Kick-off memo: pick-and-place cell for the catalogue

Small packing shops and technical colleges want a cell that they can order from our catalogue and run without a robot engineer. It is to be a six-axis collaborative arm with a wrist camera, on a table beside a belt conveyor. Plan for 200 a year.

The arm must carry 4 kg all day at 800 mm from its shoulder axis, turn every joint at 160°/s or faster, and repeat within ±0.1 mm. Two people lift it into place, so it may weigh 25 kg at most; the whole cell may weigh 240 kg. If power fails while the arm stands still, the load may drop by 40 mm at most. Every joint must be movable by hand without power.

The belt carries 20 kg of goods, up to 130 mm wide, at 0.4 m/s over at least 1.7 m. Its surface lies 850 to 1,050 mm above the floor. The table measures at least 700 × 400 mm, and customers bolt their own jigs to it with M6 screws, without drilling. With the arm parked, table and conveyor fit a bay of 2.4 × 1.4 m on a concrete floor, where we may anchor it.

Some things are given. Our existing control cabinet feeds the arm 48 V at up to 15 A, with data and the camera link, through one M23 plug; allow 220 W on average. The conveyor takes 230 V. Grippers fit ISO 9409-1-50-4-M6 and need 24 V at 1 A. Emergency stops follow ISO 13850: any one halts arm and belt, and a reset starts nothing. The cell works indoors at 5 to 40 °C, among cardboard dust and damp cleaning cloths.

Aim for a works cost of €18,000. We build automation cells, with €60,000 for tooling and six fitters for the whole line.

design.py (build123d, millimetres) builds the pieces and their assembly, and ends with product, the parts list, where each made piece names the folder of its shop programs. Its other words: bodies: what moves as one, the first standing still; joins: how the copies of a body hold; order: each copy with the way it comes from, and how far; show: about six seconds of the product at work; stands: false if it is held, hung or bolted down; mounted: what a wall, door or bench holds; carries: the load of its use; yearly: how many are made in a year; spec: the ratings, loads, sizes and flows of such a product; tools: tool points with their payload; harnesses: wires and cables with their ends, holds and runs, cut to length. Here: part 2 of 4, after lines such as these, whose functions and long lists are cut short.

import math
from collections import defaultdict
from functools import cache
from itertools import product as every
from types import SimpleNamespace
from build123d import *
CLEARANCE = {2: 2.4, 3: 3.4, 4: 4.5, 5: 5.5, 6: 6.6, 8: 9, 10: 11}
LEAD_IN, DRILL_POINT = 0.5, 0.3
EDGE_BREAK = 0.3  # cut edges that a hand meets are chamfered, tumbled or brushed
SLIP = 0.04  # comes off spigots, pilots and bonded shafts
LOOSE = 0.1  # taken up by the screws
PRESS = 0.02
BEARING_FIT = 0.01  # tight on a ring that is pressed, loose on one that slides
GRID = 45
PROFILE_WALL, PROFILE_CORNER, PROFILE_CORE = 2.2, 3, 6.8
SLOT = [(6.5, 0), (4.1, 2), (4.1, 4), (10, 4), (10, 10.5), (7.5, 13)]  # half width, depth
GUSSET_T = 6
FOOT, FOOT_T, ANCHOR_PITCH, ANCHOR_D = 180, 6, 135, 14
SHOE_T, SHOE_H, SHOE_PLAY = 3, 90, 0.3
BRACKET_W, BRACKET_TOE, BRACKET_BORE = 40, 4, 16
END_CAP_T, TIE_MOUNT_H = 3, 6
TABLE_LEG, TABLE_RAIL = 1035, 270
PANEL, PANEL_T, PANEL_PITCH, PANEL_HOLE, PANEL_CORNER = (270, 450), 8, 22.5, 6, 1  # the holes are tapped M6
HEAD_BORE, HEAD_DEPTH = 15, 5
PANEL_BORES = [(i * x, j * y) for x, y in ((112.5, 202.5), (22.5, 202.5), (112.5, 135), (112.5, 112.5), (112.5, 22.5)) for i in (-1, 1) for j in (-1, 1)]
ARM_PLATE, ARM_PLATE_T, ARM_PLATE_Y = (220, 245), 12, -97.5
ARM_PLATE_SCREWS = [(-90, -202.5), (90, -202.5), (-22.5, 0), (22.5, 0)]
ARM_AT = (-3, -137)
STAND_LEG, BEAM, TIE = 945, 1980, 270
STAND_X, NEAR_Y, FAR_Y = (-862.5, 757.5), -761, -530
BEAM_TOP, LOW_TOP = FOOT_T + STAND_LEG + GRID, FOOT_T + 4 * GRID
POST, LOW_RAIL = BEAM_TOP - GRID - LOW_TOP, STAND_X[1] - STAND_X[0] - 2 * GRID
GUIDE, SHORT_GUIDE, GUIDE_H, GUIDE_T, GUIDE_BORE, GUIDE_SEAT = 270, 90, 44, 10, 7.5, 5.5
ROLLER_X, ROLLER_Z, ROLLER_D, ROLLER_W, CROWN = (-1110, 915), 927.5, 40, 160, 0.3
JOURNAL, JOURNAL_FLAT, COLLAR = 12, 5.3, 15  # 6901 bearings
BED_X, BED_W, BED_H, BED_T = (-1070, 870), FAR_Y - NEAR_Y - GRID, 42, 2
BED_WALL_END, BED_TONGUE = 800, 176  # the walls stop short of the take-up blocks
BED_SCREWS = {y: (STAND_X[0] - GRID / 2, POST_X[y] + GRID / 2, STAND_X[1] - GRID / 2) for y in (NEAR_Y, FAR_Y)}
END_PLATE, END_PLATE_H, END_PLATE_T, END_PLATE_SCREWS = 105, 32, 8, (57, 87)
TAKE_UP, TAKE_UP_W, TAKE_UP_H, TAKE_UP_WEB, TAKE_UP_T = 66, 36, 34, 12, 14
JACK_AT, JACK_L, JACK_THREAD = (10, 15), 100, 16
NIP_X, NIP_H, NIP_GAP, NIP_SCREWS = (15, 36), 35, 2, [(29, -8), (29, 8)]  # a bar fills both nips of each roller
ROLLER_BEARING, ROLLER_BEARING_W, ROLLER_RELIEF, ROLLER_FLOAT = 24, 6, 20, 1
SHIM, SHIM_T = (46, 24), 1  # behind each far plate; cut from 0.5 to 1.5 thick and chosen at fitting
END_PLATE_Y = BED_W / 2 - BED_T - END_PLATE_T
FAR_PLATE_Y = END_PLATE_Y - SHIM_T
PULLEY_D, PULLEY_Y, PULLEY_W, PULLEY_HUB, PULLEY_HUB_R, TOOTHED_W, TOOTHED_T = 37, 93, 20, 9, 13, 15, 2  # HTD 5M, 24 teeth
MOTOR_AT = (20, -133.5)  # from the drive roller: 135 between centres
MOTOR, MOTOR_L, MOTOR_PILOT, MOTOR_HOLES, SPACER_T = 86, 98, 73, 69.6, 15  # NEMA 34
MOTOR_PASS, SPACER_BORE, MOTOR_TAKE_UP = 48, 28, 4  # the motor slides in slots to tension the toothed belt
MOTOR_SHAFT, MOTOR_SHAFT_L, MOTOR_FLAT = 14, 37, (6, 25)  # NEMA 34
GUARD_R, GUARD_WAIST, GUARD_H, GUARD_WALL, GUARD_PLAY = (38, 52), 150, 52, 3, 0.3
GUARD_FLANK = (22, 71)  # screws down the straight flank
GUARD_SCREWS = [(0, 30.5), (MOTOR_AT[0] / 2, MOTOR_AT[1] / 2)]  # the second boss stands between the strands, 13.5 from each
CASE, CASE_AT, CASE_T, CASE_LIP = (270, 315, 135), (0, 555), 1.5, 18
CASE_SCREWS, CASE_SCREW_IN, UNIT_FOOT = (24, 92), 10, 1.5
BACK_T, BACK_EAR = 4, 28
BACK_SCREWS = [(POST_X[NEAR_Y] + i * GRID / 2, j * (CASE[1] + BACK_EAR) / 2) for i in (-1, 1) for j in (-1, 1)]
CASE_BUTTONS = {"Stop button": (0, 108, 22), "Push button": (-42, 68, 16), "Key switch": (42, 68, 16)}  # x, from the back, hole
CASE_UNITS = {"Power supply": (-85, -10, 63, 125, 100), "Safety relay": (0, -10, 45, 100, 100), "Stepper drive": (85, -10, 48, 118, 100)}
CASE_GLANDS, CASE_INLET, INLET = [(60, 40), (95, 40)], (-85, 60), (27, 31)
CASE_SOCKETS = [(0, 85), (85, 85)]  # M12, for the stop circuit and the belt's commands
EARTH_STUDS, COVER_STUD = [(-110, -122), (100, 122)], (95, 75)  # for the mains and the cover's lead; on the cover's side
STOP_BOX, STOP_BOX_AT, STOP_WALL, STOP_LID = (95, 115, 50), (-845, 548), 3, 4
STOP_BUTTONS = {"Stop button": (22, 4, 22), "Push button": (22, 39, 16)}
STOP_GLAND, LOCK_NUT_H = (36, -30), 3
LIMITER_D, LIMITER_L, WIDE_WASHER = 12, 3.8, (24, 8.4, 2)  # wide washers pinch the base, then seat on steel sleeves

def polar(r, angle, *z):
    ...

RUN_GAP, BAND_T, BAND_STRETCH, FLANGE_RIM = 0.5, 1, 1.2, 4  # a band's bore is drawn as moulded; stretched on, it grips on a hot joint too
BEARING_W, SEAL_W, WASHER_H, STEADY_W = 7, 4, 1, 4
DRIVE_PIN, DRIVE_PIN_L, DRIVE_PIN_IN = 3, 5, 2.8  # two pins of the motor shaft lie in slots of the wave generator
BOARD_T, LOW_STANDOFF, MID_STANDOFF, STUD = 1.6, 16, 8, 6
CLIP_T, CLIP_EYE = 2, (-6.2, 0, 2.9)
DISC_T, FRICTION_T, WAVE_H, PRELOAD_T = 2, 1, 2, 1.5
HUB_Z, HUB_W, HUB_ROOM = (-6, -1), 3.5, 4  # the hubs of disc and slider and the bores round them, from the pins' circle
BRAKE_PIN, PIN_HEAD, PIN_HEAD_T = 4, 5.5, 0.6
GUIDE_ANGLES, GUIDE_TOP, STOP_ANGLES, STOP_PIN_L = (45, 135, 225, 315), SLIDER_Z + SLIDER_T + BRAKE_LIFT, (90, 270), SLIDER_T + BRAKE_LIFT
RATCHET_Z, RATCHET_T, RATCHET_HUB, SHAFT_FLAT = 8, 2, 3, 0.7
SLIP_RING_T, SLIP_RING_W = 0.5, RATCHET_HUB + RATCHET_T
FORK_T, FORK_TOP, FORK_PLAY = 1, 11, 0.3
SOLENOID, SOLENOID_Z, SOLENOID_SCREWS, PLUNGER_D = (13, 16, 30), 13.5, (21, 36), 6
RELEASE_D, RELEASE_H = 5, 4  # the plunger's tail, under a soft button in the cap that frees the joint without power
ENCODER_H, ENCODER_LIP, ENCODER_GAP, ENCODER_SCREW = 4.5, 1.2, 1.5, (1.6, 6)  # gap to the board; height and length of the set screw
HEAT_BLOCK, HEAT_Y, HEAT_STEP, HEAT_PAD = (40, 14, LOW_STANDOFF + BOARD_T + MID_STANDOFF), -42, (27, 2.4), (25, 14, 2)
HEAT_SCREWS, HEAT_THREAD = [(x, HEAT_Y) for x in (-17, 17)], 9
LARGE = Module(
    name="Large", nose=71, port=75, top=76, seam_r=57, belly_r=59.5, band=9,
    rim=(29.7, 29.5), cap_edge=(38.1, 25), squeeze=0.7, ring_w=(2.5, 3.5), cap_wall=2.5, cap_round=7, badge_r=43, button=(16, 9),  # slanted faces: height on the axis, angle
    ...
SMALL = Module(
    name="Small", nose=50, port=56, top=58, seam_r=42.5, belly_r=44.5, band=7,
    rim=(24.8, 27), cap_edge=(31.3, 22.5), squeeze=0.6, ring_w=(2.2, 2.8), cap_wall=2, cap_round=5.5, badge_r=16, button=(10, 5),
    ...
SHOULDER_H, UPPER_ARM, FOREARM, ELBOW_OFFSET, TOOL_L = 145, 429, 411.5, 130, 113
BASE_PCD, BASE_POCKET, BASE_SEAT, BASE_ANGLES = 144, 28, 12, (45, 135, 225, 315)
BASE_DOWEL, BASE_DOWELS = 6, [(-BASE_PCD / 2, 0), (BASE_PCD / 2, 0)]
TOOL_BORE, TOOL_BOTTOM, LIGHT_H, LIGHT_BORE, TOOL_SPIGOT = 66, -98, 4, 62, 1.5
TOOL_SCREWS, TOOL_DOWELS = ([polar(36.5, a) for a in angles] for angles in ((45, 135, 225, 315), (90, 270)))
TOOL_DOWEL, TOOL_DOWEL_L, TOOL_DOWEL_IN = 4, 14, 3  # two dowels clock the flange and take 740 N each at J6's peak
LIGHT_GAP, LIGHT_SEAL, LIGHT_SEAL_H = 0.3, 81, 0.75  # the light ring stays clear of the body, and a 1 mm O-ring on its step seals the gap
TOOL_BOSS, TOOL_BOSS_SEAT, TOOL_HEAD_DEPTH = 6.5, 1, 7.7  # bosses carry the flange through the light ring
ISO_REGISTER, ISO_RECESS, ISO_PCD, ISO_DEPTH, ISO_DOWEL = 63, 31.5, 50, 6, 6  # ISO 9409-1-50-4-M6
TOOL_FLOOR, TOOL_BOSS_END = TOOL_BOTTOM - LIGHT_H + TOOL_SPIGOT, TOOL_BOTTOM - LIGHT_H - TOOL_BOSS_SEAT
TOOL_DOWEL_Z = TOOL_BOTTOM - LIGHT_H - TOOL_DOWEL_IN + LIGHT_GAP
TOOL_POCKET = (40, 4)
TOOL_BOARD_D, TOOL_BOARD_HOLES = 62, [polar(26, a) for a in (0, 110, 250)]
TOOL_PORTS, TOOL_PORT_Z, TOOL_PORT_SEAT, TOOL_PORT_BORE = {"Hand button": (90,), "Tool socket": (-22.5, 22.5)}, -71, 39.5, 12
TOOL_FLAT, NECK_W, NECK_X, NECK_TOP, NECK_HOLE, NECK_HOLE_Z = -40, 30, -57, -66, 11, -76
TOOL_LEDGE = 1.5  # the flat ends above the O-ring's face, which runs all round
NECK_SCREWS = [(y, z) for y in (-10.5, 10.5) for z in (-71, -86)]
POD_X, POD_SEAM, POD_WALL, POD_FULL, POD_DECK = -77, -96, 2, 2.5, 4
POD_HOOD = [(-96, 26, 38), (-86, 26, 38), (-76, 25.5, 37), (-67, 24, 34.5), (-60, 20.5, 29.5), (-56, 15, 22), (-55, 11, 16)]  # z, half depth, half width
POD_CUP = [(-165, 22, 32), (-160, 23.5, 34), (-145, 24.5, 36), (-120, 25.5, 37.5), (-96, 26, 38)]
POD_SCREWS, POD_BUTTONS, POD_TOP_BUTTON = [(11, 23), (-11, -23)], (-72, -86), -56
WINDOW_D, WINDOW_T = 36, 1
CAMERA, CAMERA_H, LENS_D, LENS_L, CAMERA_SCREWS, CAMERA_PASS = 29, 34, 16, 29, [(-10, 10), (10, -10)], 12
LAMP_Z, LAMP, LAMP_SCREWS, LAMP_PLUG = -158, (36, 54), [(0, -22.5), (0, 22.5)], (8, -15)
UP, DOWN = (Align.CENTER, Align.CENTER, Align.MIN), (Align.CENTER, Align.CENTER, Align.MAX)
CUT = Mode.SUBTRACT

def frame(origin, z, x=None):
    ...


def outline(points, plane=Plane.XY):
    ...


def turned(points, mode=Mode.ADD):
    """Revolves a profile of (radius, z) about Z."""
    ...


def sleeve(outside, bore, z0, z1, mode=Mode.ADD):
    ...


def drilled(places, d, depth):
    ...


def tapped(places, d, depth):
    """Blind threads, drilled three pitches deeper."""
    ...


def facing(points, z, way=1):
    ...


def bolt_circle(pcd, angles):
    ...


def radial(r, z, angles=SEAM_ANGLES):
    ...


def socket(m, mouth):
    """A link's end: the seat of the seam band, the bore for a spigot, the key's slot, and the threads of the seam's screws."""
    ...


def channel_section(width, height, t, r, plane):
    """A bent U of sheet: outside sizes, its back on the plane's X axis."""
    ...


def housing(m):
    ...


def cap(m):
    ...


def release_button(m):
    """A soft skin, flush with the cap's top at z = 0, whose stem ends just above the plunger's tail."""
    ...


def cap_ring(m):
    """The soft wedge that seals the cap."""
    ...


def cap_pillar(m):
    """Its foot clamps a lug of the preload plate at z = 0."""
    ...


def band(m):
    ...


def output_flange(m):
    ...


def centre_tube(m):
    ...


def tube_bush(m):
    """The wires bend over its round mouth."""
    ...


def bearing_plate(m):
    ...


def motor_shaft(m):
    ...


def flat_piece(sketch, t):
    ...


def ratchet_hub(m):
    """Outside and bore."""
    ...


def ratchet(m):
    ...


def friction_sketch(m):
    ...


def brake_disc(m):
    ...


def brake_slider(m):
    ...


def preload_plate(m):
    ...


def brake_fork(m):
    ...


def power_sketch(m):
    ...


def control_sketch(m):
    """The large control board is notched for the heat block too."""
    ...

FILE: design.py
def make_heat_block():
    with BuildPart() as part:
        with Locations((0, HEAT_Y)):
            Box(*HEAT_BLOCK, align=UP)
        with Locations((0, HEAT_Y, HEAT_BLOCK[2])):
            Box(HEAT_STEP[0], HEAT_BLOCK[1], HEAT_STEP[1], align=DOWN, mode=CUT)
        drilled(facing(HEAT_SCREWS, HEAT_BLOCK[2]), CLEARANCE[3], HEAT_BLOCK[2])
    return part.part


def roller_race(m, play):
    """The vee in which the crossed rollers run, from the output side up."""
    r, z = m.spline_d / 2 + play, (m.ring_z + m.plate_z - 3) / 2
    return [(r, z - 3), (r + 3, z), (r, z + 3)]


def circular_spline(m):
    bore = m.cup_d / 2 + 0.05
    with BuildPart() as part:
        turned([(bore, m.gear_z), (m.spline_d / 2, m.gear_z), *roller_race(m, 0), (m.spline_d / 2, m.plate_z - 3), (bore + 1, m.plate_z - 3), (bore + 1, m.ring_z + 4), (bore, m.ring_z + 4)])
        drilled(facing(m.spline_holes, m.gear_z, -1), m.screw, 2.5 * m.screw)
    return part.part


def flexspline(m):
    """The thin cup with its brim, and the outer ring of the crossed roller bearing."""
    r, ring, cup = (m.gear_d - SLIP) / 2, m.spline_d / 2 + 0.03, m.cup_d / 2
    with BuildPart() as part:
        turned([(r, m.plate_z), (r, m.ring_z), (ring, m.ring_z), *roller_race(m, 0.03), (ring, m.plate_z - 1), (cup, m.plate_z - 1), (cup, m.gear_z + 4), (cup - 0.6, m.gear_z + 4), (cup - 0.6, m.plate_z)])
        drilled(facing(m.ring_holes, m.plate_z), CLEARANCE[m.screw], m.gear_h)
    return part.part


def wave_generator(m):
    r, cam, low, high = (m.bearing[0] + BEARING_FIT) / 2, m.cup_d / 2 - 0.65, m.gear_z + 3, m.shoulder_z - SEAL_W - 1 - BEARING_W
    with BuildPart() as part:
        turned([(m.hollow / 2, low - BEARING_W), (r, low - BEARING_W), (r, low), (r + 1.5, low), (r + 1.5, low + 1), (cam, low + 1), (cam, m.ring_z + 3), (r + 1.5, m.ring_z + 3),
                (r + 1.5, high), (r, high), (r, m.input_top - LEAD_IN), (r - LEAD_IN, m.input_top), (m.hollow / 2, m.input_top)])
        with Locations((0, 0, m.input_top)):
            Box(m.rotor_bore, DRIVE_PIN + SLIP, DRIVE_PIN_IN + DRIVE_PIN / 2 + RUN_GAP, align=DOWN, mode=CUT)
    return part.part


def plain_ring(outside, bore, height, edge=0):
    with BuildPart() as part:
        sleeve(outside, bore, 0, height)
        if edge:
            chamfer(part.edges().filter_by(GeomType.CIRCLE), edge)
    return part.part


def wave_spring(m):  # drawn as the room that it fills at its working height
    return plain_ring(2 * m.brake_r - 1, 2 * (m.pin_r + HUB_ROOM), WAVE_H)


def bearing_washer(m):  # it presses on the sliding outer ring only; drawn as the room that it fills
    return plain_ring(m.bearing[1] - 0.5, m.bearing[1] - 6, WASHER_H)


def slip_ring(m):  # drawn as the room that its waves fill
    return plain_ring(ratchet_hub(m)[1] + 2 * PRESS, m.neck_d - 2 * PRESS, SLIP_RING_W)


def encoder_screw(m, motor):
    """The head of the set screw whose tip bears on the motor shaft's flat, or on the centre tube."""
    tip = m.neck_d / 2 - SHAFT_FLAT if motor else (m.tube[0] - BEARING_FIT) / 2
    return frame((0, -tip - ENCODER_SCREW[1], ENCODER_SCREW[0]), (0, -1, 0))


def encoder_ring(m, motor):
    """A steel hub with its tracks on top; on the motor they reach in over the shaft's end."""
    with BuildPart() as part:
        add(plain_ring(m.encoder_d, m.tube[0] + 1.5 * motor, ENCODER_H, 0.3))
        if motor:
            sleeve(m.neck_d + SLIP, 0, 0, ENCODER_H - ENCODER_LIP, CUT)
        drilled([frame((0, -m.encoder_d / 2, ENCODER_SCREW[0]), (0, -1, 0))], 2, m.encoder_d / 2)
    return part.part


def stator(m):
    with BuildPart() as part:
        r, bore, h = (m.stator_d - SLIP) / 2, m.stator_bore / 2, m.stator_h
        turned([(bore + 1, 0), (r - 1, 0), (r, 1), (r, h - 1), (r - 1, h), (bore + 1, h), (bore + 1, h - 2), (bore, h - 2), (bore, 2), (bore + 1, 2)])
    return part.part


def lip_seal(m):
    lip, r = m.bearing[0] / 2 - 0.15, m.seal_d / 2 + 0.1
    with BuildPart() as part:
        turned([(r, 0), (r, SEAL_W), (lip + 0.7, SEAL_W), (lip, 1), (lip + 0.6, 0.3), (lip + 1.6, SEAL_W - 1), (r - 1, SEAL_W - 1), (r - 1, 0)])
    return part.part


def o_ring(bore, cord):
    with BuildPart() as part:
        Torus((bore + cord) / 2, cord / 2)
    return part.part


def make_solenoid():
    bore, end = PLUNGER_D / 2 + 0.05, SOLENOID[2] - 2
    with BuildPart() as part:
        Box(*SOLENOID, align=UP)
        turned([(0, 0), (1.05, 0), (1.05, 8), (bore, 8), (bore, end), (1.05, end), (1.05, SOLENOID[2]), (0, SOLENOID[2])], CUT)
        drilled([frame((-SOLENOID[0] / 2, 0, z - SOLENOID_Z), (-1, 0, 0)) for z in SOLENOID_SCREWS], 2, 3.1)
    return part.part


def make_plunger():
    tip, end, top = FORK_TOP - SOLENOID_Z, SOLENOID[2] - 3, SOLENOID[2] + RELEASE_H
    with BuildPart() as part:
        turned([(0, tip), (0.3, tip), (1, tip + 0.5), (1, 8), (PLUNGER_D / 2, 8), (PLUNGER_D / 2, end), (1, end), (1, top - 1.5), (RELEASE_D / 2, top - 1.5), (RELEASE_D / 2, top), (0, top)])
    return part.part


def standoff(length):
    with BuildPart() as part:
        with BuildSketch():
            RegularPolygon(2.5, 6, major_radius=False, rotation=30)
        extrude(amount=length)
        Cylinder(1.5, STUD, align=DOWN)
        drilled([(0, 0, length)], 3, STUD + 0.5)
    return part.part


def p_clip(bore):
    x, _, z = CLIP_EYE
    with BuildPart() as part:
        with BuildSketch(Plane.XZ):
            Polygon((x, 0), (3, 0), (3, CLIP_T), (x, CLIP_T), align=None)
            with Locations((x, z)):
                Circle(z - 0.05)
                Circle(bore / 2, mode=CUT)
        extrude(amount=3, both=True)
        drilled([(0, 0, CLIP_T)], 3.2, CLIP_T)
    return part.part


def make_stacking_header():
    with BuildPart() as part:
        Box(3.4, 12.7, MID_STANDOFF, align=UP)
    return part.part


# ================================================================ tool end and camera
def tool_ports(r):
    return {name: radial(r, TOOL_PORT_Z, angles) for name, angles in TOOL_PORTS.items()}


def make_tool_body():
    top, r = -SMALL.nose - SMALL.band, SMALL.seam_r
    ports = sum(tool_ports(r).values(), [])
    with BuildPart() as part:
        turned([(0, top), (r, top), (r - 0.5, TOOL_BOTTOM), (0, TOOL_BOTTOM)])
        socket(SMALL, Pos(0, 0, -SMALL.nose))
        sleeve(TOOL_BORE, 0, TOOL_BOTTOM, top, CUT)
        with Locations((TOOL_FLAT, 0, NECK_TOP)):
            Box(10, 50, NECK_TOP - TOOL_BOTTOM - TOOL_LEDGE, align=(Align.MAX, Align.CENTER, Align.MAX), mode=CUT)
        drilled([frame((TOOL_FLAT, 0, NECK_HOLE_Z), (-1, 0, 0))], NECK_HOLE, 12)
        drilled([frame((TOOL_FLAT, y, z), (-1, 0, 0)) for y, z in NECK_SCREWS], 3, 12)
        drilled(ports, TOOL_PORT_BORE, r - TOOL_PORT_SEAT)
        drilled(ports, 8, 12)
        with Locations(*facing(TOOL_SCREWS, TOOL_BOTTOM)):
            Cylinder((TOOL_BOSS - LOOSE) / 2, TOOL_BOTTOM - TOOL_BOSS_END, align=DOWN)
        tapped(facing(TOOL_SCREWS, TOOL_BOSS_END, -1), 3, 7)
        drilled(facing(TOOL_DOWELS, TOOL_BOTTOM, -1), TOOL_DOWEL - PRESS, TOOL_DOWEL_Z + TOOL_DOWEL_L - TOOL_BOTTOM)
    return part.part


def light_ring_profile():
    """From the top down: spigot, the O-ring's step and the rim."""
    r, spigot, face, step = SMALL.seam_r - 0.5, TOOL_BORE / 2 - 0.15, TOOL_BOTTOM - LIGHT_GAP, TOOL_BOTTOM - LIGHT_SEAL_H
    return [(spigot - 0.3, TOOL_BOTTOM + TOOL_SPIGOT), (spigot, TOOL_BOTTOM + TOOL_SPIGOT - 0.3), (spigot, face), (LIGHT_SEAL / 2, face), (LIGHT_SEAL / 2, step),
            (r, step), (r - 0.5, TOOL_BOTTOM - LIGHT_H)]


def make_light_ring():
    with BuildPart() as part:
        turned([*light_ring_profile(), (LIGHT_BORE / 2, TOOL_BOTTOM - LIGHT_H), (LIGHT_BORE / 2, TOOL_BOTTOM + TOOL_SPIGOT)])
        drilled(facing(TOOL_SCREWS, TOOL_BOTTOM), TOOL_BOSS + 0.3, LIGHT_H)
        drilled(facing(TOOL_DOWELS, TOOL_BOTTOM), CLEARANCE[TOOL_DOWEL], LIGHT_H)
    return part.part


def tool_flange_profiles():
    """The tool's side from its face up, the recess from its mouth, and the inner spigot from the top down."""
    register, recess, spigot, seat = (ISO_REGISTER - 0.02) / 2, ISO_RECESS / 2, LIGHT_BORE / 2 - 0.05, TOOL_BOTTOM - LIGHT_H
    face = [(register - LEAD_IN, -TOOL_L), (register, LEAD_IN - TOOL_L), (register, ISO_DEPTH - TOOL_L), (39, ISO_DEPTH - TOOL_L), (41.5, seat - 2.5), (41.5, seat)]
    bore = [(recess + LEAD_IN, -TOOL_L), (recess, LEAD_IN - TOOL_L), (recess, ISO_DEPTH - TOOL_L), (0, ISO_DEPTH - TOOL_L)]
    return face, bore, [(spigot - 0.3, TOOL_FLOOR), (spigot, TOOL_FLOOR - 0.3), (spigot, seat)]


def make_tool_flange():
    face, bore, back = tool_flange_profiles()
    with BuildPart() as part:
        turned([*bore[::-1], *face, *back[::-1], (0, TOOL_FLOOR)])
        tapped(facing(bolt_circle(ISO_PCD, BASE_ANGLES), -TOOL_L, -1), 6, 7)
        drilled(facing([(-ISO_PCD / 2, 0)], -TOOL_L, -1), ISO_DOWEL, 7)
        drilled(facing(TOOL_SCREWS, -TOOL_L, -1), 6.2, TOOL_HEAD_DEPTH)
        drilled(facing(TOOL_SCREWS, TOOL_BOTTOM - LIGHT_H), TOOL_BOSS + 0.3, TOOL_BOSS_SEAT)
        drilled(facing(TOOL_DOWELS, TOOL_BOTTOM - LIGHT_H), TOOL_DOWEL + PRESS, TOOL_DOWEL_IN)
        drilled(facing(TOOL_SCREWS, -TOOL_L, -1), CLEARANCE[3], 12)
        drilled([(0, 0, TOOL_FLOOR)], *TOOL_POCKET)
        tapped(facing(TOOL_BOARD_HOLES, TOOL_FLOOR), 3, STUD + 1)
    return part.part


def tool_board_sketch():
    with BuildSketch() as sketch:
        Circle(TOOL_BOARD_D / 2)
        with Locations(*TOOL_BOARD_HOLES):
            Circle(1.6, mode=CUT)
    return sketch.sketch


def lamp_board_sketch():
    with BuildSketch() as sketch:
        SlotOverall(LAMP[1], LAMP[0], rotation=90)
        Circle(LENS_D / 2 + 1, mode=CUT)
        with Locations(*LAMP_SCREWS):
            Circle(1.2, mode=CUT)
        with Locations(*POD_SCREWS):
            Circle(5, mode=CUT)
    return sketch.sketch


def camera_deck():
    """The bracket from above: its neck, the camera's deck, and a wing to each pod screw."""
    with BuildSketch() as sketch:
        with Locations((TOOL_FLAT, 0)):
            Rectangle(TOOL_FLAT - POD_X + 15, NECK_W, align=(Align.MAX, Align.CENTER))
        with Locations(*[(POD_X + x, y / 2) for x, y in POD_SCREWS]):
            SlotCenterToCenter(POD_SCREWS[0][1], 8, rotation=90)
        fillet(sketch.vertices().filter_by(lambda v: abs(abs(v.Y) - NECK_W / 2) < 0.01 and abs(v.X - POD_X) < 16 and v.X > POD_X - 14), 6.5)
    return sketch.sketch


def make_camera_bracket():
    with BuildPart() as part:
        extrude(Plane.XY.offset(POD_SEAM) * camera_deck(), NECK_TOP - POD_SEAM)
        with Locations((NECK_X, 0, POD_SEAM + POD_DECK)):
            Box(60, 80, 40, align=(Align.MAX, Align.CENTER, Align.MIN), mode=CUT)
        drilled([frame((NECK_X, 0, NECK_HOLE_Z), (-1, 0, 0))], NECK_HOLE, 20)
        drilled([frame((NECK_X, y, z), (-1, 0, 0)) for y, z in NECK_SCREWS], CLEARANCE[3], 20)
        drilled([(POD_X + x, y, POD_SEAM + POD_DECK) for x, y in POD_SCREWS + CAMERA_SCREWS], CLEARANCE[3], POD_DECK)
        drilled([(POD_X, 0, POD_SEAM + POD_DECK)], CAMERA_PASS, POD_DECK)
    return part.part


def pod_body(rows, wall=0, lift=(0, 0)):
    """A loft through full ovals; lift moves its lower and upper end."""
    sections = []
    for z, depth, width in rows:
        share = (z - rows[0][0]) / (rows[-1][0] - rows[0][0])
        oval = [(c / (k := (abs(c) ** POD_FULL + abs(s) ** POD_FULL) ** (1 / POD_FULL)), s / k) for c, s in (polar(1, a) for a in range(180, 540, 15))]
        points = [((depth - wall) * c, (width - wall) * s, z + lift[0] * (1 - share) + lift[1] * share) for c, s in oval]
        sections.append(Wire([Edge.make_spline(points, periodic=True, parameters=list(range(len(points) + 1)))]))
    return Solid.make_loft(sections)


POD_BUTTON_SEATS = [frame((0, y, z), (0, 1, 0)) for y, z in zip((35, 37), POD_BUTTONS)] + [Pos(0, 0, POD_TOP_BUTTON)]


def make_pod_hood():
    with BuildPart() as part:
        add(pod_body(POD_HOOD))
        with BuildPart(mode=CUT):
            add(pod_body(POD_HOOD, POD_WALL, (-0.5, -POD_WALL)))
            with BuildSketch(Plane.XY.offset(POD_SEAM + POD_DECK)):
                with Locations(*[(x + math.copysign(11.5, x), y + math.copysign(11.5, y)) for x, y in POD_SCREWS]):
                    RectangleRounded(30, 30, 3.5)
            extrude(amount=40, mode=CUT)
            drilled([seat * Pos(0, 0, 3) for seat in POD_BUTTON_SEATS], 12, 8)
        with Locations((26, 0, NECK_TOP + 0.3)):
            Box(20, NECK_W + 0.6, 40, align=DOWN, mode=CUT)
        drilled(facing(POD_SCREWS, POD_SEAM + POD_DECK, -1), 2.3, 10)
        drilled([seat * Pos(0, 0, 5) for seat in POD_BUTTON_SEATS], 10.5, 5)
        drilled(POD_BUTTON_SEATS, 8.1, 8)
    return part.part


def make_pod_cup():
    bottom = POD_CUP[0][0]
    with BuildPart() as part:
        add(pod_body(POD_CUP))
        with BuildPart(mode=CUT):
            add(pod_body(POD_CUP, POD_WALL, (POD_WALL + 0.5, 0.5)))
            with Locations(*facing(POD_SCREWS, bottom)):
                Cylinder(4.5, POD_SEAM - bottom, align=UP, mode=CUT)
            with Locations(*facing(LAMP_SCREWS, bottom)):
                Cylinder(2.8, LAMP_Z - bottom, align=UP, mode=CUT)
        drilled(facing(POD_SCREWS, bottom, -1), 6.4, POD_SEAM - bottom - 2.5)
        drilled(facing(POD_SCREWS, POD_SEAM), 3.2, 3)
        drilled(facing(LAMP_SCREWS, LAMP_Z), 1.7, 5.5)
        sleeve(WINDOW_D + 0.3, 0, bottom, bottom + WINDOW_T, CUT)
        sleeve(WINDOW_D - 4, 0, bottom, bottom + 4, CUT)
    return part.part


def make_camera():
    with BuildPart() as part:
        Box(CAMERA, CAMERA, CAMERA_H, align=DOWN)
        chamfer(part.edges().filter_by(Axis.Z), 2)
        sleeve(LENS_D, 0, -CAMERA_H - LENS_L, -CAMERA_H)
        drilled(facing(CAMERA_SCREWS, 0), 3, 6)
    return part.part


def panel_fitting(head, head_h, thread, length, mouth=0):
    """A round button or socket: its head stands on z = 0, its barrel goes through the wall."""
    with BuildPart() as part:
        turned([(0, -length), (thread / 2, -length), (thread / 2, 0), (head / 2, 0), (head / 2, head_h - 0.5), (head / 2 - 0.5, head_h), (0, head_h)])
        sleeve(0.75 * head, 0.65 * head, head_h - (mouth or 0.6), head_h, CUT)
    return part.part


# ================================================================ frame
def cells(size):
    return [GRID * (k + 0.5) - size / 2 for k in range(round(size / GRID))]


@cache
def profile_section(w, h):
    """A T-slot section: a slot for M8 in each 45 mm of face, a core hole in each cell, and voids."""
    slot = outline([(6.5, 1), *[(x, -d) for x, d in SLOT], *[(-x, -d) for x, d in SLOT[::-1]], (-6.5, 1)])
    void = GRID / 2 - SLOT[3][0] - 2 * PROFILE_WALL
    between = GRID - 2 * (SLOT[3][0] + PROFILE_WALL)
    with BuildSketch() as section:
        RectangleRounded(w, h, PROFILE_CORNER)
        with Locations(*[Rot(0, 0, turn) * Pos(x, depth / 2) for turn, span, depth in ((0, w, h), (90, h, w), (180, w, h), (270, h, w)) for x in cells(span)]):
            add(slot, mode=CUT)
        with Locations(*every(cells(w), cells(h))):
            Circle(PROFILE_CORE / 2, mode=CUT)
        with GridLocations(w - void - 2 * PROFILE_WALL, h - void - 2 * PROFILE_WALL, 2, 2):
            Rectangle(void, void, mode=CUT)
        if w > GRID:
            RectangleRounded(between, h - 2 * PROFILE_WALL, 2, mode=CUT)
        if h > GRID:
            RectangleRounded(w - 2 * PROFILE_WALL, between, 2, mode=CUT)
    return section.sketch


PROFILES = {
    "Table leg": (90, 90, TABLE_LEG), "Table rail": (90, 90, TABLE_RAIL), "Stand leg": (90, 45, STAND_LEG), "Stand post": (90, 45, POST),
    "Side beam": (45, 45, BEAM), "Low rail": (45, 45, LOW_RAIL), "End tie": (45, 45, TIE),
}
# Outline, and the start and end of each row of holes; X runs along the rail, Y along the leg, both in cells
GUSSETS = {
    "Corner gusset": ([(0, 0), (4, 0), (4, 2), (2, 4), (0, 4)], [(0, 4), (0, 4), (0, 2), (0, 2)]),
    "Tee gusset": ([(-3, 0), (3, 0), (3, 1), (1, 4), (-1, 4), (-3, 1)], [(-3, 3), (-1, 1), (-1, 1), (-1, 1)]),
    "Beam gusset": ([(0, 0), (4, 0), (4, 1), (2, 3), (0, 3)], [(0, 4), (0, 2), (0, 2)]),
}


def profile(name):
    w, h, length = PROFILES[name]
    return flat_piece(profile_section(w, h), length)


def gusset_sketch(name):
    corners, rows = GUSSETS[name]
    with BuildSketch() as sketch:
        Polygon(*[(GRID * x, GRID * y) for x, y in corners], align=None)
        fillet(sketch.vertices(), 3)
        with Locations(*[(GRID * (i + 0.5), GRID * (j + 0.5)) for j, row in enumerate(rows) for i in range(*row)]):
            Circle(CLEARANCE[8] / 2, mode=CUT)
    return sketch.sketch


def foot_sketch():
    with BuildSketch() as sketch:
        RectangleRounded(FOOT, FOOT, 6)
        with GridLocations(ANCHOR_PITCH, ANCHOR_PITCH, 2, 2):
            Circle(ANCHOR_D / 2, mode=CUT)
    return sketch.sketch


SHOE_HOLES = {90: list(every(cells(90), (22.5, 67.5))), 45: [(0, 22.5), (0, 45), (0, 67.5)]}


def shoe(size):
    """The channel that stands on a foot plate and wraps the leg, which lies on y = 0."""
    with BuildPart() as part:
        extrude(channel_section(size + 2 * (SHOE_T + SHOE_PLAY), size + SHOE_T, SHOE_T, PROFILE_CORNER, Plane((0, -SHOE_T, 0))), SHOE_H)
        drilled([frame((x, 0, z), (0, 1, 0)) for x, z in SHOE_HOLES[size]], CLEARANCE[8], SHOE_T)
    return part.part


BRACKET_SECTION = [(0, 0), (GRID, 0), (GRID, BRACKET_TOE), (BRACKET_TOE, GRID), (0, GRID)]


def make_corner_bracket():
    holes = [frame((GRID / 2, GRID, 0), (0, 1, 0)), frame((GRID, GRID / 2, 0), (1, 0, 0))]
    with BuildPart() as part:
        extrude(outline(BRACKET_SECTION), BRACKET_W / 2, both=True)
        drilled(holes, BRACKET_BORE, GRID - GUSSET_T)
        drilled([hole * Pos(0, 0, GUSSET_T - GRID) for hole in holes], CLEARANCE[8], GUSSET_T)
    return part.part


def make_end_cap():
    with BuildPart() as part:
        with BuildSketch():
            RectangleRounded(GRID, GRID, PROFILE_CORNER)
        extrude(amount=END_CAP_T)
        chamfer(part.edges().group_by(Axis.Z)[-1], 0.8)
        barbs = [(PROFILE_CORE / 2 + rise, z - fall) for z in (0, -3, -6) for rise, fall in ((-0.5, 0), (-0.5, 0.5), (PRESS, 0.5), (PRESS, 1.7))]  # drawn as pressed in
        turned([(0, 0), *barbs, (PROFILE_CORE / 2 - 0.7, -10), (0, -10)])
    return part.part


PANEL_GRID = [(PANEL_PITCH * i, PANEL_PITCH * j) for j in range(-9, 10) for i in range(-5, 6)]
PANEL_PASSES = PANEL_BORES + ARM_PLATE_SCREWS


def panel_sketch():
    with BuildSketch() as sketch:
        RectangleRounded(*PANEL, PANEL_CORNER)
    return sketch.sketch


def make_top_panel():
    with BuildPart() as part:
        extrude(panel_sketch(), PANEL_T)
        chamfer(part.faces().filter_by(Plane.XY).edges(), EDGE_BREAK)
        drilled(facing([p for p in PANEL_GRID if p not in PANEL_PASSES], PANEL_T), PANEL_HOLE, PANEL_T)
        drilled(facing(PANEL_PASSES, PANEL_T), CLEARANCE[8], PANEL_T)
        drilled(facing(PANEL_BORES, PANEL_T), HEAD_BORE, HEAD_DEPTH)
    return part.part


BASE_SCREWS, BASE_PINS = ([(ARM_AT[0] + x, ARM_AT[1] + y) for x, y in holes] for holes in (bolt_circle(BASE_PCD, BASE_ANGLES), BASE_DOWELS))


def arm_plate_sketch():
    with BuildSketch() as sketch:
        with Locations((0, ARM_PLATE_Y)):
            RectangleRounded(*ARM_PLATE, 3)
    return sketch.sketch


def make_arm_plate():
    with BuildPart() as part:
        extrude(arm_plate_sketch(), ARM_PLATE_T)
        chamfer(part.edges().group_by(Axis.Z)[-1], EDGE_BREAK)
        drilled(facing(ARM_PLATE_SCREWS, ARM_PLATE_T), CLEARANCE[8], ARM_PLATE_T)
        drilled(facing(ARM_PLATE_SCREWS, ARM_PLATE_T), HEAD_BORE, HEAD_DEPTH)
        drilled(facing(BASE_SCREWS, ARM_PLATE_T), 10, ARM_PLATE_T)
        drilled(facing(BASE_PINS, ARM_PLATE_T), BASE_DOWEL - PRESS, ARM_PLATE_T)
    return part.part


def side_guide(length):
    holes = facing([(x, 0) for x in cells(length)], GUIDE_T)
    with BuildPart() as part:
        Box(length - 1, GUIDE_H, GUIDE_T, align=UP)
        chamfer(part.edges().group_by(Axis.Z)[-1], 1.5)
        drilled(holes, GUIDE_BORE, GUIDE_T - GUIDE_SEAT)
        drilled(holes, CLEARANCE[4], GUIDE_T)
    return part.part


def t_nut(d, holes):
    """It lies along X behind the slot's lips; the profile's face is z = 0."""
    half = [(3.9, -1), (3.9, -4), (9.5, -4), (9.5, -7.5), (7, -10)]
    with BuildPart() as part:
        extrude(outline(half + [(-y, z) for y, z in half[::-1]], Plane.YZ), max(holes) + 10, both=True)
        drilled([(x, 0, 0) for x in holes], d, 10)
    return part.part


# ================================================================ conveyor
PLATE_SCREWS = [ROLLER_X[0] + reach for reach in END_PLATE_SCREWS]


def make_slider_bed():
    """A channel, open below; X as in the cell, the rollers' axes at z = 0."""
    with BuildPart() as part:
        extrude(channel_section(BED_W, BED_H, BED_T, BED_T, Plane((BED_WALL_END, 0, ROLLER_D / 2), x_dir=(0, 1, 0), z_dir=(-1, 0, 0))), BED_WALL_END - BED_X[0])
        with Locations((BED_WALL_END, 0, ROLLER_D / 2)):
            Box(BED_X[1] - BED_WALL_END, BED_TONGUE, BED_T, align=(Align.MIN, Align.CENTER, Align.MAX))
        for way, y in ((-1, NEAR_Y), (1, FAR_Y)):
            for d, row in ((8, BED_SCREWS[y]), (6, PLATE_SCREWS)):
                drilled([frame((x, way * BED_W / 2, 0), (0, way, 0)) for x in row], CLEARANCE[d], BED_T)
    return part.part


TAKE_UP_TOP, TAKE_UP_AT = BEAM_TOP - GRID - ROLLER_Z, sum(END_PLATE_SCREWS) / 2

TAKE_UP_SECTION = [(x, TAKE_UP_TOP - down) for x, down in ((0, 0), (0, TAKE_UP_H), (TAKE_UP_WEB, TAKE_UP_H), (TAKE_UP_WEB, TAKE_UP_T), (TAKE_UP_W, TAKE_UP_T), (TAKE_UP_W, 0))]
TAKE_UP_SCREWS = [frame((TAKE_UP_WEB, 0, reach - TAKE_UP_AT), (1, 0, 0)) for reach in END_PLATE_SCREWS]
TAKE_UP_CLAMPS = [frame((BED_T + GRID / 2, TAKE_UP_TOP, z), (0, 1, 0)) for z in cells(90)]


def make_take_up_block():
    """An angle that carries a tail plate and slides under the side beam. X is outward, Y up from the roller's axis."""
    with BuildPart() as part:
        extrude(outline(TAKE_UP_SECTION), TAKE_UP / 2, both=True)
        drilled(TAKE_UP_SCREWS, CLEARANCE[6], TAKE_UP_WEB)
        drilled(TAKE_UP_CLAMPS, CLEARANCE[8], TAKE_UP_T)
        drilled(facing([JACK_AT], TAKE_UP / 2), 6, TAKE_UP)
        for way in (-1, 1):
            drilled(facing([JACK_AT], way * TAKE_UP / 2, way), CLEARANCE[6], (TAKE_UP - JACK_THREAD) / 2)
    return part.part


NIP_HOLES = facing(NIP_SCREWS, END_PLATE_Y) + facing(NIP_SCREWS, -FAR_PLATE_Y, -1)


def nip_sketch():
    with BuildSketch() as sketch:
        with Locations((sum(NIP_X) / 2, 0)):
            Rectangle(NIP_X[1] - NIP_X[0], NIP_H)
        Circle(ROLLER_D / 2 + NIP_GAP, mode=CUT)
    return sketch.sketch


def make_nip_bar():
    with BuildPart() as part:
        extrude(Plane.XY.offset(-FAR_PLATE_Y) * nip_sketch(), FAR_PLATE_Y + END_PLATE_Y)
        tapped(NIP_HOLES, 4, 10)
    return part.part


def shim_sketch():
    """Its slots are open, so that it slides in past the loosened screws."""
    with BuildSketch() as sketch:
        with Locations((TAKE_UP_AT, 0)):
            RectangleRounded(*SHIM, 2)
        with Locations(*[(x, SHIM[1] / 2) for x in END_PLATE_SCREWS]):
            SlotCenterToCenter(SHIM[1], CLEARANCE[6], rotation=90, mode=CUT)
    return sketch.sketch


def make_plate_shim():
    return flat_piece(shim_sketch(), SHIM_T)


def wrapped(r0, r1, to):
    """Two circles and what lies between them."""
    span, heading = math.hypot(*to), math.degrees(math.atan2(to[1], to[0]))
    turn = math.degrees(math.acos((r0 - r1) / span))
    with BuildSketch() as sketch:
        with BuildLine():
            first = ThreePointArc(*[polar(r0, heading + a) for a in (turn, 180, -turn)])
            second = ThreePointArc(*[Vector(*to) + polar(r1, heading + a) for a in (-turn, 0, turn)])
            Line(first @ 1, second @ 0)
            Line(second @ 1, first @ 0)
        make_face()
    return sketch.sketch


MOTOR_SPAN, MOTOR_HEADING = math.hypot(*MOTOR_AT), math.degrees(math.atan2(MOTOR_AT[1], MOTOR_AT[0]))
FLANK_ANGLE = MOTOR_HEADING - math.degrees(math.acos((GUARD_R[0] - GUARD_R[1]) / MOTOR_SPAN))


def guard_sketch(inset=0):
    """Two circles, joined by a straight flank and a waisted one."""
    (top, low), (a, b), motor = [r - inset for r in GUARD_R], [r + GUARD_WAIST for r in GUARD_R], Vector(*MOTOR_AT)
    toward = MOTOR_HEADING + math.degrees(math.acos((a**2 + MOTOR_SPAN**2 - b**2) / (2 * a * MOTOR_SPAN)))
    with BuildSketch() as sketch:
        with BuildLine():
            first = ThreePointArc(polar(top, toward), (0, top), polar(top, FLANK_ANGLE))
            second = ThreePointArc(motor + polar(low, FLANK_ANGLE), motor - (0, low), motor + (Vector(*polar(a, toward)) - motor) * low / b)
            Line(first @ 1, second @ 0)
            RadiusArc(second @ 1, first @ 0, GUARD_WAIST + inset)
        make_face()
    return sketch.sketch


def flank_screws(inset, z):
    """Two in the straight flank, and one from below"""
    flank = [Rot(0, 0, FLANK_ANGLE) * frame((GUARD_R[0] - inset, down, z), (1, 0, 0)) for down in GUARD_FLANK]
    return [*flank, Pos(*MOTOR_AT) * frame((0, inset - GUARD_R[1], z), (0, -1, 0))]


def end_plate_sketch(motor=False):
    with BuildSketch() as sketch:
        add(wrapped(END_PLATE_H / 2, END_PLATE_H / 2, (END_PLATE - END_PLATE_H / 2, 0)))
        if motor:
            add(guard_sketch(GUARD_WALL + GUARD_PLAY))
    return sketch.sketch


MOTOR_SCREWS = list(every((-MOTOR_HOLES / 2, MOTOR_HOLES / 2), repeat=2))


def end_plate(motor=False):
    """Its inner face, with the bearing's seat, is z = 0."""
    with BuildPart() as part:
        extrude(end_plate_sketch(motor), END_PLATE_T)
        sleeve(ROLLER_BEARING + BEARING_FIT, 0, 0, ROLLER_BEARING_W, CUT)
        sleeve(ROLLER_RELIEF, 0, 0, END_PLATE_T, CUT)
        drilled([(x, 0, END_PLATE_T) for x in END_PLATE_SCREWS], 6, END_PLATE_T)
        drilled(facing(NIP_SCREWS, END_PLATE_T), CLEARANCE[4], END_PLATE_T)
        if motor:
            drilled(facing([MOTOR_AT], END_PLATE_T), MOTOR_PASS, END_PLATE_T)
            extrude(motor_slots(), END_PLATE_T, mode=CUT)
            drilled(facing(GUARD_SCREWS, END_PLATE_T), CLEARANCE[3], END_PLATE_T)
            tapped(flank_screws(GUARD_WALL + GUARD_PLAY, END_PLATE_T / 2), 3, STUD)
    return part.part


SPACER_SCREWS = bolt_circle(64, (0, 180, 270))


def motor_slots():
    with BuildSketch() as sketch:
        with Locations(*[Vector(*MOTOR_AT) + p for p in SPACER_SCREWS]):
            SlotCenterToCenter(MOTOR_TAKE_UP, CLEARANCE[6], rotation=90)
    return sketch.sketch


def make_end_plate():
    return end_plate()


def make_motor_plate():
    return end_plate(motor=True)


def spacer_sketch():
    with BuildSketch() as sketch:
        RectangleRounded(MOTOR, MOTOR, 6)
    return sketch.sketch


def make_motor_spacer():
    """The motor's face lies on z = 0."""
    with BuildPart() as part:
        extrude(spacer_sketch(), SPACER_T)
        sleeve(MOTOR_PILOT + 0.1, 0, 0, 2.5, CUT)
        sleeve(SPACER_BORE, 0, 0, SPACER_T, CUT)
        drilled(facing(SPACER_SCREWS + MOTOR_SCREWS, SPACER_T), 6, SPACER_T)
    return part.part


def make_stepper_motor():
    with BuildPart() as part:
        Box(MOTOR, MOTOR, MOTOR_L, align=DOWN)
        chamfer(part.edges().filter_by(Axis.Z), 4)
        with BuildSketch(Plane.XY.offset(-10)):
            with GridLocations(MOTOR, MOTOR, 2, 2):
                RectangleRounded(29, 29, 6)
        extrude(amount=-MOTOR_L, mode=CUT)
        with BuildSketch(Plane.XY.offset(-15)):
            Rectangle(MOTOR + 2, MOTOR + 2)
            Rectangle(MOTOR - 2, MOTOR - 2, mode=CUT)
            with GridLocations(MOTOR, MOTOR, 2, 2):  # the end bells stand proud of the stack at its corners
                RectangleRounded(38, 38, 8)
        extrude(amount=33 - MOTOR_L, mode=CUT)
        sleeve(MOTOR_PILOT, 0, 0, 2)
        turned([(0, 2), (MOTOR_SHAFT / 2 + 0.03, 2), (MOTOR_SHAFT / 2 + 0.03, -15), (25.03, -15), (25.03, -80), (0, -80)], CUT)
        drilled(facing(MOTOR_SCREWS, 0), CLEARANCE[6], 10)
    return part.part


MOTOR_FACE = END_PLATE_Y - SPACER_T
SHAFT_END = PULLEY_Y + PULLEY_W + PULLEY_HUB + 2


def shaft_flat(end):
    with Locations((0, JOURNAL_FLAT, end)):
        Box(JOURNAL, 2, 12, align=(Align.CENTER, Align.MIN, Align.MAX), mode=CUT)


def make_stepper_rotor():
    with BuildPart() as part:
        turned([(0, MOTOR_SHAFT_L), (MOTOR_SHAFT / 2, MOTOR_SHAFT_L), (MOTOR_SHAFT / 2, -15), (25, -15), (25, -80), (0, -80)])
        with Locations((0, MOTOR_FLAT[0], MOTOR_SHAFT_L)):
            Box(MOTOR_SHAFT, 2, MOTOR_FLAT[1], align=(Align.CENTER, Align.MIN, Align.MAX), mode=CUT)
    return part.part


def roller_end(reach, shoulder):
    """One end of a roller, from its tip to where the crown's taper ends."""
    r, half = (JOURNAL + BEARING_FIT) / 2, ROLLER_W / 2
    return [(r - LEAD_IN, reach), (r, reach - LEAD_IN), (r, shoulder), (COLLAR / 2, shoulder), (COLLAR / 2, half), (ROLLER_D / 2 - 1, half), (ROLLER_D / 2 - CROWN, half - 0.7), (ROLLER_D / 2, half / 2)]


STUB = END_PLATE_Y + ROLLER_BEARING_W + 1
FAR_STUB, FAR_SHOULDER = STUB - SHIM_T, FAR_PLATE_Y - ROLLER_FLOAT


def roller(reach):
    with BuildPart() as part:
        turned([(0, reach), *roller_end(reach, END_PLATE_Y), *[(r, -z) for r, z in roller_end(FAR_STUB, FAR_SHOULDER)[::-1]], (0, -FAR_STUB)])
        if reach > STUB:
            shaft_flat(reach)
    return part.part


def make_drive_roller():
    return roller(SHAFT_END)


def make_tail_roller():
    return roller(STUB)


def belt(r, t, to, width):  # the teeth of the toothed belt and its pulleys are left off
    with BuildPart() as part:
        extrude(wrapped(r + t, r + t, to), width / 2, both=True)
        extrude(wrapped(r, r, to), width / 2, both=True, mode=CUT)
    return part.part


def pulley_screw(r):
    """A place on the axis of the hub's set screw."""
    return frame((0, r, PULLEY_W + PULLEY_HUB / 2), (0, 1, 0))


def pulley(shaft):
    r, rim, end, bore = PULLEY_D / 2, PULLEY_D / 2 + 3, PULLEY_W + PULLEY_HUB, (shaft + PRESS) / 2
    with BuildPart() as part:
        turned([(bore, 0), (rim, 0), (rim, 1.5), (r, 1.5), (r, PULLEY_W - 1.5), (rim, PULLEY_W - 1.5), (rim, PULLEY_W), (PULLEY_HUB_R, PULLEY_W), (PULLEY_HUB_R, end), (bore, end)])
        drilled([pulley_screw(PULLEY_HUB_R)], 4, PULLEY_HUB_R)
    return part.part


def make_belt_guard():
    """Its bosses stand on the motor plate, z = 0, and its skirt covers the plate's edge."""
    skirt = GUARD_PLAY - END_PLATE_T
    with BuildPart() as part:
        extrude(Plane.XY.offset(skirt) * guard_sketch(), GUARD_H - skirt)
        fillet(part.edges().group_by(Axis.Z)[-1], 5)
        with BuildPart(mode=CUT):
            extrude(Plane.XY.offset(skirt) * guard_sketch(GUARD_WALL), GUARD_H - GUARD_WALL - skirt)
            drilled(facing(GUARD_SCREWS, GUARD_H), 10, GUARD_H)
            drilled(flank_screws(0, -END_PLATE_T / 2), 6.5, GUARD_WALL + GUARD_PLAY)
            Box(END_PLATE, END_PLATE_H + 2 * GUARD_PLAY, END_PLATE_T, align=(Align.MIN, Align.CENTER, Align.MAX))
        drilled(facing(GUARD_SCREWS, 0, -1), 2.3, 11)
        drilled(flank_screws(0, -END_PLATE_T / 2), CLEARANCE[3], 2 * GUARD_WALL)
    return part.part


def case_screws():
    """Two feet on each unit in the controller."""
    return [(x, y + way * (h / 2 + 6)) for x, y, _, h, _ in CASE_UNITS.values() for way in (-1, 1)]


def back_plate_sketch():
    with BuildSketch() as sketch:
        RectangleRounded(CASE[0], CASE[1] + 2 * BACK_EAR, 6)
        with Locations(*every((-112.5, -67.5, 67.5, 112.5), (-CASE[1] / 2 - BACK_EAR, CASE[1] / 2 + BACK_EAR))):
            SlotOverall(34, 9, rotation=90, mode=CUT)
        with Locations(*BACK_SCREWS):
            Circle(CLEARANCE[8] / 2, mode=CUT)
    return sketch.sketch


def make_controller_back():
    with BuildPart() as part:
        extrude(back_plate_sketch(), BACK_T)
        chamfer([edge for face in part.faces().filter_by(Plane.XY) for edge in face.outer_wire().edges()], EDGE_BREAK)
        drilled(facing(case_screws(), BACK_T), 3, BACK_T)
        drilled(facing(EARTH_STUDS, BACK_T), 4, BACK_T)
    return part.part


CHASSIS_W, CHASSIS_D, CHASSIS_LIPS = CASE[0] - 2 * CASE_T, CASE[2] - BACK_T - CASE_T - 0.5, (12, 124)
COVER_SCREWS = list(every((CASE_SCREW_IN - CASE[1] / 2, CASE[1] / 2 - CASE_SCREW_IN), CASE_SCREWS))


def make_controller_chassis():
    """Back, top and bottom in one sheet, with four lips for the cover. Y is up, Z away from the post."""
    flat, top = CHASSIS_W / 2 - 2 * CASE_T, CASE[1] / 2
    with BuildPart() as part:
        for way in (-1, 1):
            lips = Plane((0, way * top, sum(CHASSIS_LIPS) / 2), x_dir=(-way, 0, 0), z_dir=(0, 0, 1))
            extrude(channel_section(CHASSIS_W, CASE_LIP, CASE_T, CASE_T, lips), (CHASSIS_LIPS[1] - CHASSIS_LIPS[0]) / 2, both=True)
        extrude(channel_section(CASE[1], CHASSIS_D, CASE_T, CASE_T, Plane((0, 0, BACK_T), x_dir=(0, 1, 0), z_dir=(1, 0, 0))), flat, both=True)
        for x, z, d in CASE_BUTTONS.values():
            drilled([frame((x, top, z), (0, 1, 0))], d + 0.3, CASE_T)
        drilled([frame((x, -top, z), (0, -1, 0)) for x, z in CASE_GLANDS + CASE_SOCKETS], 12.3, CASE_T)
        with Locations((CASE_INLET[0], -top, CASE_INLET[1])):
            Box(INLET[0] + 0.3, 6, INLET[1] + 0.3, mode=CUT)
        drilled(facing(case_screws() + EARTH_STUDS, BACK_T + CASE_T), CLEARANCE[4], CASE_T)
        drilled([frame((way * CHASSIS_W / 2, y, z), (way, 0, 0)) for way in (-1, 1) for y, z in COVER_SCREWS], 3.3, CASE_T)
    return part.part


def make_controller_cover():
    with BuildPart() as part:
        extrude(channel_section(CASE[0], CASE[2] - BACK_T - 0.5, CASE_T, CASE_T, Plane((0, 0, CASE[2]), x_dir=(1, 0, 0), z_dir=(0, 1, 0))), CASE[1] / 2, both=True)
        drilled([frame((CASE[0] / 2, y, z), (1, 0, 0)) for y, z in COVER_SCREWS], 4.8, CASE[0])
        drilled([frame((CASE[0] / 2, *COVER_STUD), (1, 0, 0))], 4, CASE_T)
    return part.part


def case_unit(name):
    _, _, w, h, depth = CASE_UNITS[name]
    with BuildPart() as part:
        Box(w, h, depth, align=UP)
        Box(20, h + 24, UNIT_FOOT, align=UP)
        drilled([(0, way * (h / 2 + 6), UNIT_FOOT) for way in (-1, 1)], CLEARANCE[3], UNIT_FOOT)
    return part.part


def make_mains_inlet():
    with BuildPart() as part:
        Box(INLET[0] + 4, INLET[1] + 4, 3, align=UP)
        Box(*INLET, 20, align=DOWN)
        barb = INLET[0] / 2 + 0.7
        extrude(outline([(-barb, -CASE_T), (barb, -CASE_T), (barb - 0.7, -8), (0.7 - barb, -8)], Plane.XZ), 4, both=True)
        with Locations((0, 4, 3)):
            Box(24, 16, 17, align=DOWN, mode=CUT)
    return part.part


STOP_SCREWS = [(i * (STOP_BOX[0] / 2 - 7), j * (STOP_BOX[1] / 2 - 7)) for i in (-1, 1) for j in (-1, 1)]
STOP_MOUNT = STAND_X[0] + GRID / 2 - STOP_BOX_AT[0]


def stop_base_sketch():
    with BuildSketch() as sketch:
        RectangleRounded(*STOP_BOX[:2], 6)
        with Locations(*[(STOP_MOUNT, y) for y in cells(90)]):
            Circle(LIMITER_D / 2, mode=CUT)
        with Locations(STOP_GLAND):
            Circle(12.3 / 2, mode=CUT)
    return sketch.sketch


def make_stop_base():
    with BuildPart() as part:
        extrude(stop_base_sketch(), STOP_LID)
        with Locations(*facing(STOP_SCREWS, 0)):
            Cylinder(3.5, STOP_BOX[2] - 6, align=UP)
        drilled(facing(STOP_SCREWS, STOP_BOX[2] - 6), 2.3, 16)
    return part.part


def make_stop_cover():
    w, h, depth = STOP_BOX
    with BuildPart() as part:
        with BuildSketch(Plane.XY.offset(STOP_LID)):
            RectangleRounded(w, h, 6)
        extrude(amount=depth - STOP_LID)
        fillet(part.edges().group_by(Axis.Z)[-1], 2.5)
        with BuildPart(mode=CUT):
            with BuildSketch():
                RectangleRounded(w - 2 * STOP_WALL, h - 2 * STOP_WALL, 3)
            extrude(amount=depth - STOP_WALL)
            drilled(facing(STOP_SCREWS, depth), 10, 6)
        drilled(facing(STOP_SCREWS, depth), 6.2, 3)
        drilled(facing(STOP_SCREWS, depth), 3.2, 6)
        for x, y, d in STOP_BUTTONS.values():
            drilled([(x, y, depth)], d + 0.3, STOP_WALL)
    return part.part


def make_stop_button():
    with BuildPart() as part:
        turned([(0, -24), (11, -24), (11, 0), (13, 0), (13, 4), (10, 4), (10, 9), (15, 11), (15, 21), (0, 21)])
        fillet(part.edges().sort_by(Axis.Z)[-1], 6)
    return part.part


def make_key_switch():
    with BuildPart() as part:
        add(panel_fitting(19, 7, 16, 22))
        with Locations((0, 0, 6)):
            Box(16, 3, 14, align=UP)
    return part.part


def lock_nut(d, height=LOCK_NUT_H):
    with BuildPart() as part:
        with BuildSketch():
            RegularPolygon(d / 2 + 1.5, 6, major_radius=False, rotation=30)
        extrude(amount=height)
        sleeve(d, 0, 0, height, CUT)
    return part.part


def make_cable_gland():
    with BuildPart() as part:
        turned([(0, -8), (6, -8), (6, 5.5), (8.3, 5.5), (8.3, 17), (6, 22), (0, 22)])
        with BuildSketch():
            RegularPolygon(7.5, 6, major_radius=False, rotation=30)
        extrude(amount=3.5)
        sleeve(6.5, 0, -8, 22, CUT)
    return part.part


def make_tie_mount():
    """A bridge for a cable tie, on two barbed legs that snap into a slot along X."""
    half = [(7, TIE_MOUNT_H), (7, 0), (3.9, 0), (3.9, -4), (4.7, -4), (3.2, -8), (2.6, -8), (2.6, 0)]
    with BuildPart() as part:
        extrude(outline(half + [(-y, z) for y, z in half[::-1]], Plane.YZ), 6, both=True)
        with Locations((0, 0, TIE_MOUNT_H / 2)):
            Box(6, 14, 2.2, mode=CUT)
    return part.part


# ================================================================ standard parts
HEADS = {  # diameter and height of the head, size of its recess
    "ISO4762": {2: (3.8, 2, 1.5), 3: (5.5, 3, 2.5), 4: (7, 4, 3), 6: (10, 6, 5), 10: (16, 10, 8)},
    "ISO7380": {3: (5.7, 1.65, 2), 4: (7.6, 2.2, 2.5), 6: (10.5, 3.3, 4), 8: (14, 4.4, 5)},
    "TAPPING": {2.2: (4, 1.6, 1.5), 2.9: (5.6, 2.4, 2), 4.2: (8, 3.1, 3)},
}


def screw(standard, d, length):
    head, height, key = HEADS[standard][d]
    crown = [(0.5, 0.9), (0.45, 1)] if standard == "ISO4762" else [(0.5, 0.3), (0.26, 1)]
    with BuildPart() as part:
        turned([(0, height), (0, -length), (d / 2, -length), (d / 2, 0), (head / 2, 0), *[(r * head, z * height) for r, z in crown]])
        with BuildSketch(Plane.XY.offset(height)):
            RegularPolygon(key / 2, 6, major_radius=False)
        extrude(amount=-0.6 * height, mode=CUT)
    return part.part


def cone_screw(d, length):
    """ISO 4027; its socket end is z = 0."""
    with BuildPart() as part:
        turned([(0, 0), (0, -length), (d / 8, -length), (d / 2, 3 * d / 8 - length), (d / 2, 0)])
        with BuildSketch():
            RegularPolygon(d / 4, 6, major_radius=False)
        extrude(amount=-d / 2, mode=CUT)
    return part.part


def make_jack_screw():
    with BuildPart() as part:
        with BuildSketch():
            RegularPolygon(5, 6, major_radius=False)
        extrude(amount=4)
        Cylinder(3, JACK_L, align=DOWN)
    return part.part


def set_screw(d, length):
    with BuildPart() as part:
        Cylinder(d / 2, length, align=DOWN)
        with BuildSketch():
            RegularPolygon(d / 4, 6, major_radius=False)
        extrude(amount=-d / 2, mode=CUT)
    return part.part


def bearing_ring(bore, outside, width, inner):
    race = bore + 0.32 * (outside - bore)
    with BuildPart() as part:
        r, far = (race / 2, bore / 2) if inner else (race / 2 + 0.02, outside / 2)
        turned([(far, 0), (r, 0), (r, width / 2 - 1), (r + 1, width / 2), (r, width / 2 + 1), (r, width), (far, width)])
        chamfer(part.edges().filter_by(GeomType.CIRCLE).group_by(SortBy.RADIUS)[0 if inner else -1], 0.3)
    return part.part


def pin_profile(length, lead):
    """From the tip to the head, which stands on z = 0; the shank is pressed into its hole."""
    r = (BRAKE_PIN + PRESS) / 2
    return [(r - lead, -length), (r, lead - length), (r, 0), (PIN_HEAD / 2, 0), (PIN_HEAD / 2, PIN_HEAD_T)]


GUIDE_PIN, STOP_PIN = pin_profile(GUIDE_TOP - HUB_Z[0], 0.3), pin_profile(STOP_PIN_L, 0.1)  # the stop pin's edge is nearly square, so that no tooth rides over it


def headed_pin(points):
    with BuildPart() as part:
        turned([(0, points[0][1]), *points, (0, points[-1][1])])
    return part.part


def make_guide_pin():
    return headed_pin(GUIDE_PIN)


def make_stop_pin():
    return headed_pin(STOP_PIN)


# ================================================================ pieces that share a model
def make_table_leg():
    return profile("Table leg")


def make_table_rail():
    return profile("Table rail")


def make_stand_leg():
    return profile("Stand leg")


def make_stand_post():
    return profile("Stand post")


def make_side_beam():
    return profile("Side beam")


def make_low_rail():
    return profile("Low rail")


def make_end_tie():
    return profile("End tie")


def make_corner_gusset():
    return flat_piece(gusset_sketch("Corner gusset"), GUSSET_T)


def make_tee_gusset():
    return flat_piece(gusset_sketch("Tee gusset"), GUSSET_T)


def make_beam_gusset():
    return flat_piece(gusset_sketch("Beam gusset"), GUSSET_T)


def make_foot_plate():
    return flat_piece(foot_sketch(), FOOT_T)


def make_wide_shoe():
    return shoe(2 * GRID)


def make_narrow_shoe():
    return shoe(GRID)


def make_side_guide():
    return side_guide(GUIDE)


def make_short_guide():
    return side_guide(SHORT_GUIDE)


def make_large_housing():
    return housing(LARGE)


def make_large_cap():
    return cap(LARGE)


def make_large_cap_ring():
    return cap_ring(LARGE)


def make_large_release_button():
    return release_button(LARGE)


def make_large_cap_pillar():
    return cap_pillar(LARGE)


def make_large_band():
    return band(LARGE)


def make_large_output_flange():
    return output_flange(LARGE)


def make_large_centre_tube():
    return centre_tube(LARGE)


def make_large_tube_bush():
    return tube_bush(LARGE)


def make_large_bearing_plate():
    return bearing_plate(LARGE)


def make_large_motor_shaft():
    return motor_shaft(LARGE)


def make_large_ratchet():
    return ratchet(LARGE)


def make_large_brake_disc():
    return brake_disc(LARGE)


def make_large_brake_slider():
    return brake_slider(LARGE)


def make_large_preload_plate():
    return preload_plate(LARGE)


def make_large_brake_fork():
    return brake_fork(LARGE)


def make_large_friction_ring():
    return flat_piece(friction_sketch(LARGE), FRICTION_T)


def make_large_control_board():
    return flat_piece(control_sketch(LARGE), BOARD_T)


def make_large_power_board():
    return flat_piece(power_sketch(LARGE), BOARD_T)


def make_small_housing():
    return housing(SMALL)


def make_small_cap():
    return cap(SMALL)


def make_small_cap_ring():
    return cap_ring(SMALL)


def make_small_release_button():
    return release_button(SMALL)


def make_small_cap_pillar():
    return cap_pillar(SMALL)


def make_small_band():
    return band(SMALL)


def make_small_output_flange():
    return output_flange(SMALL)


def make_small_centre_tube():
    return centre_tube(SMALL)
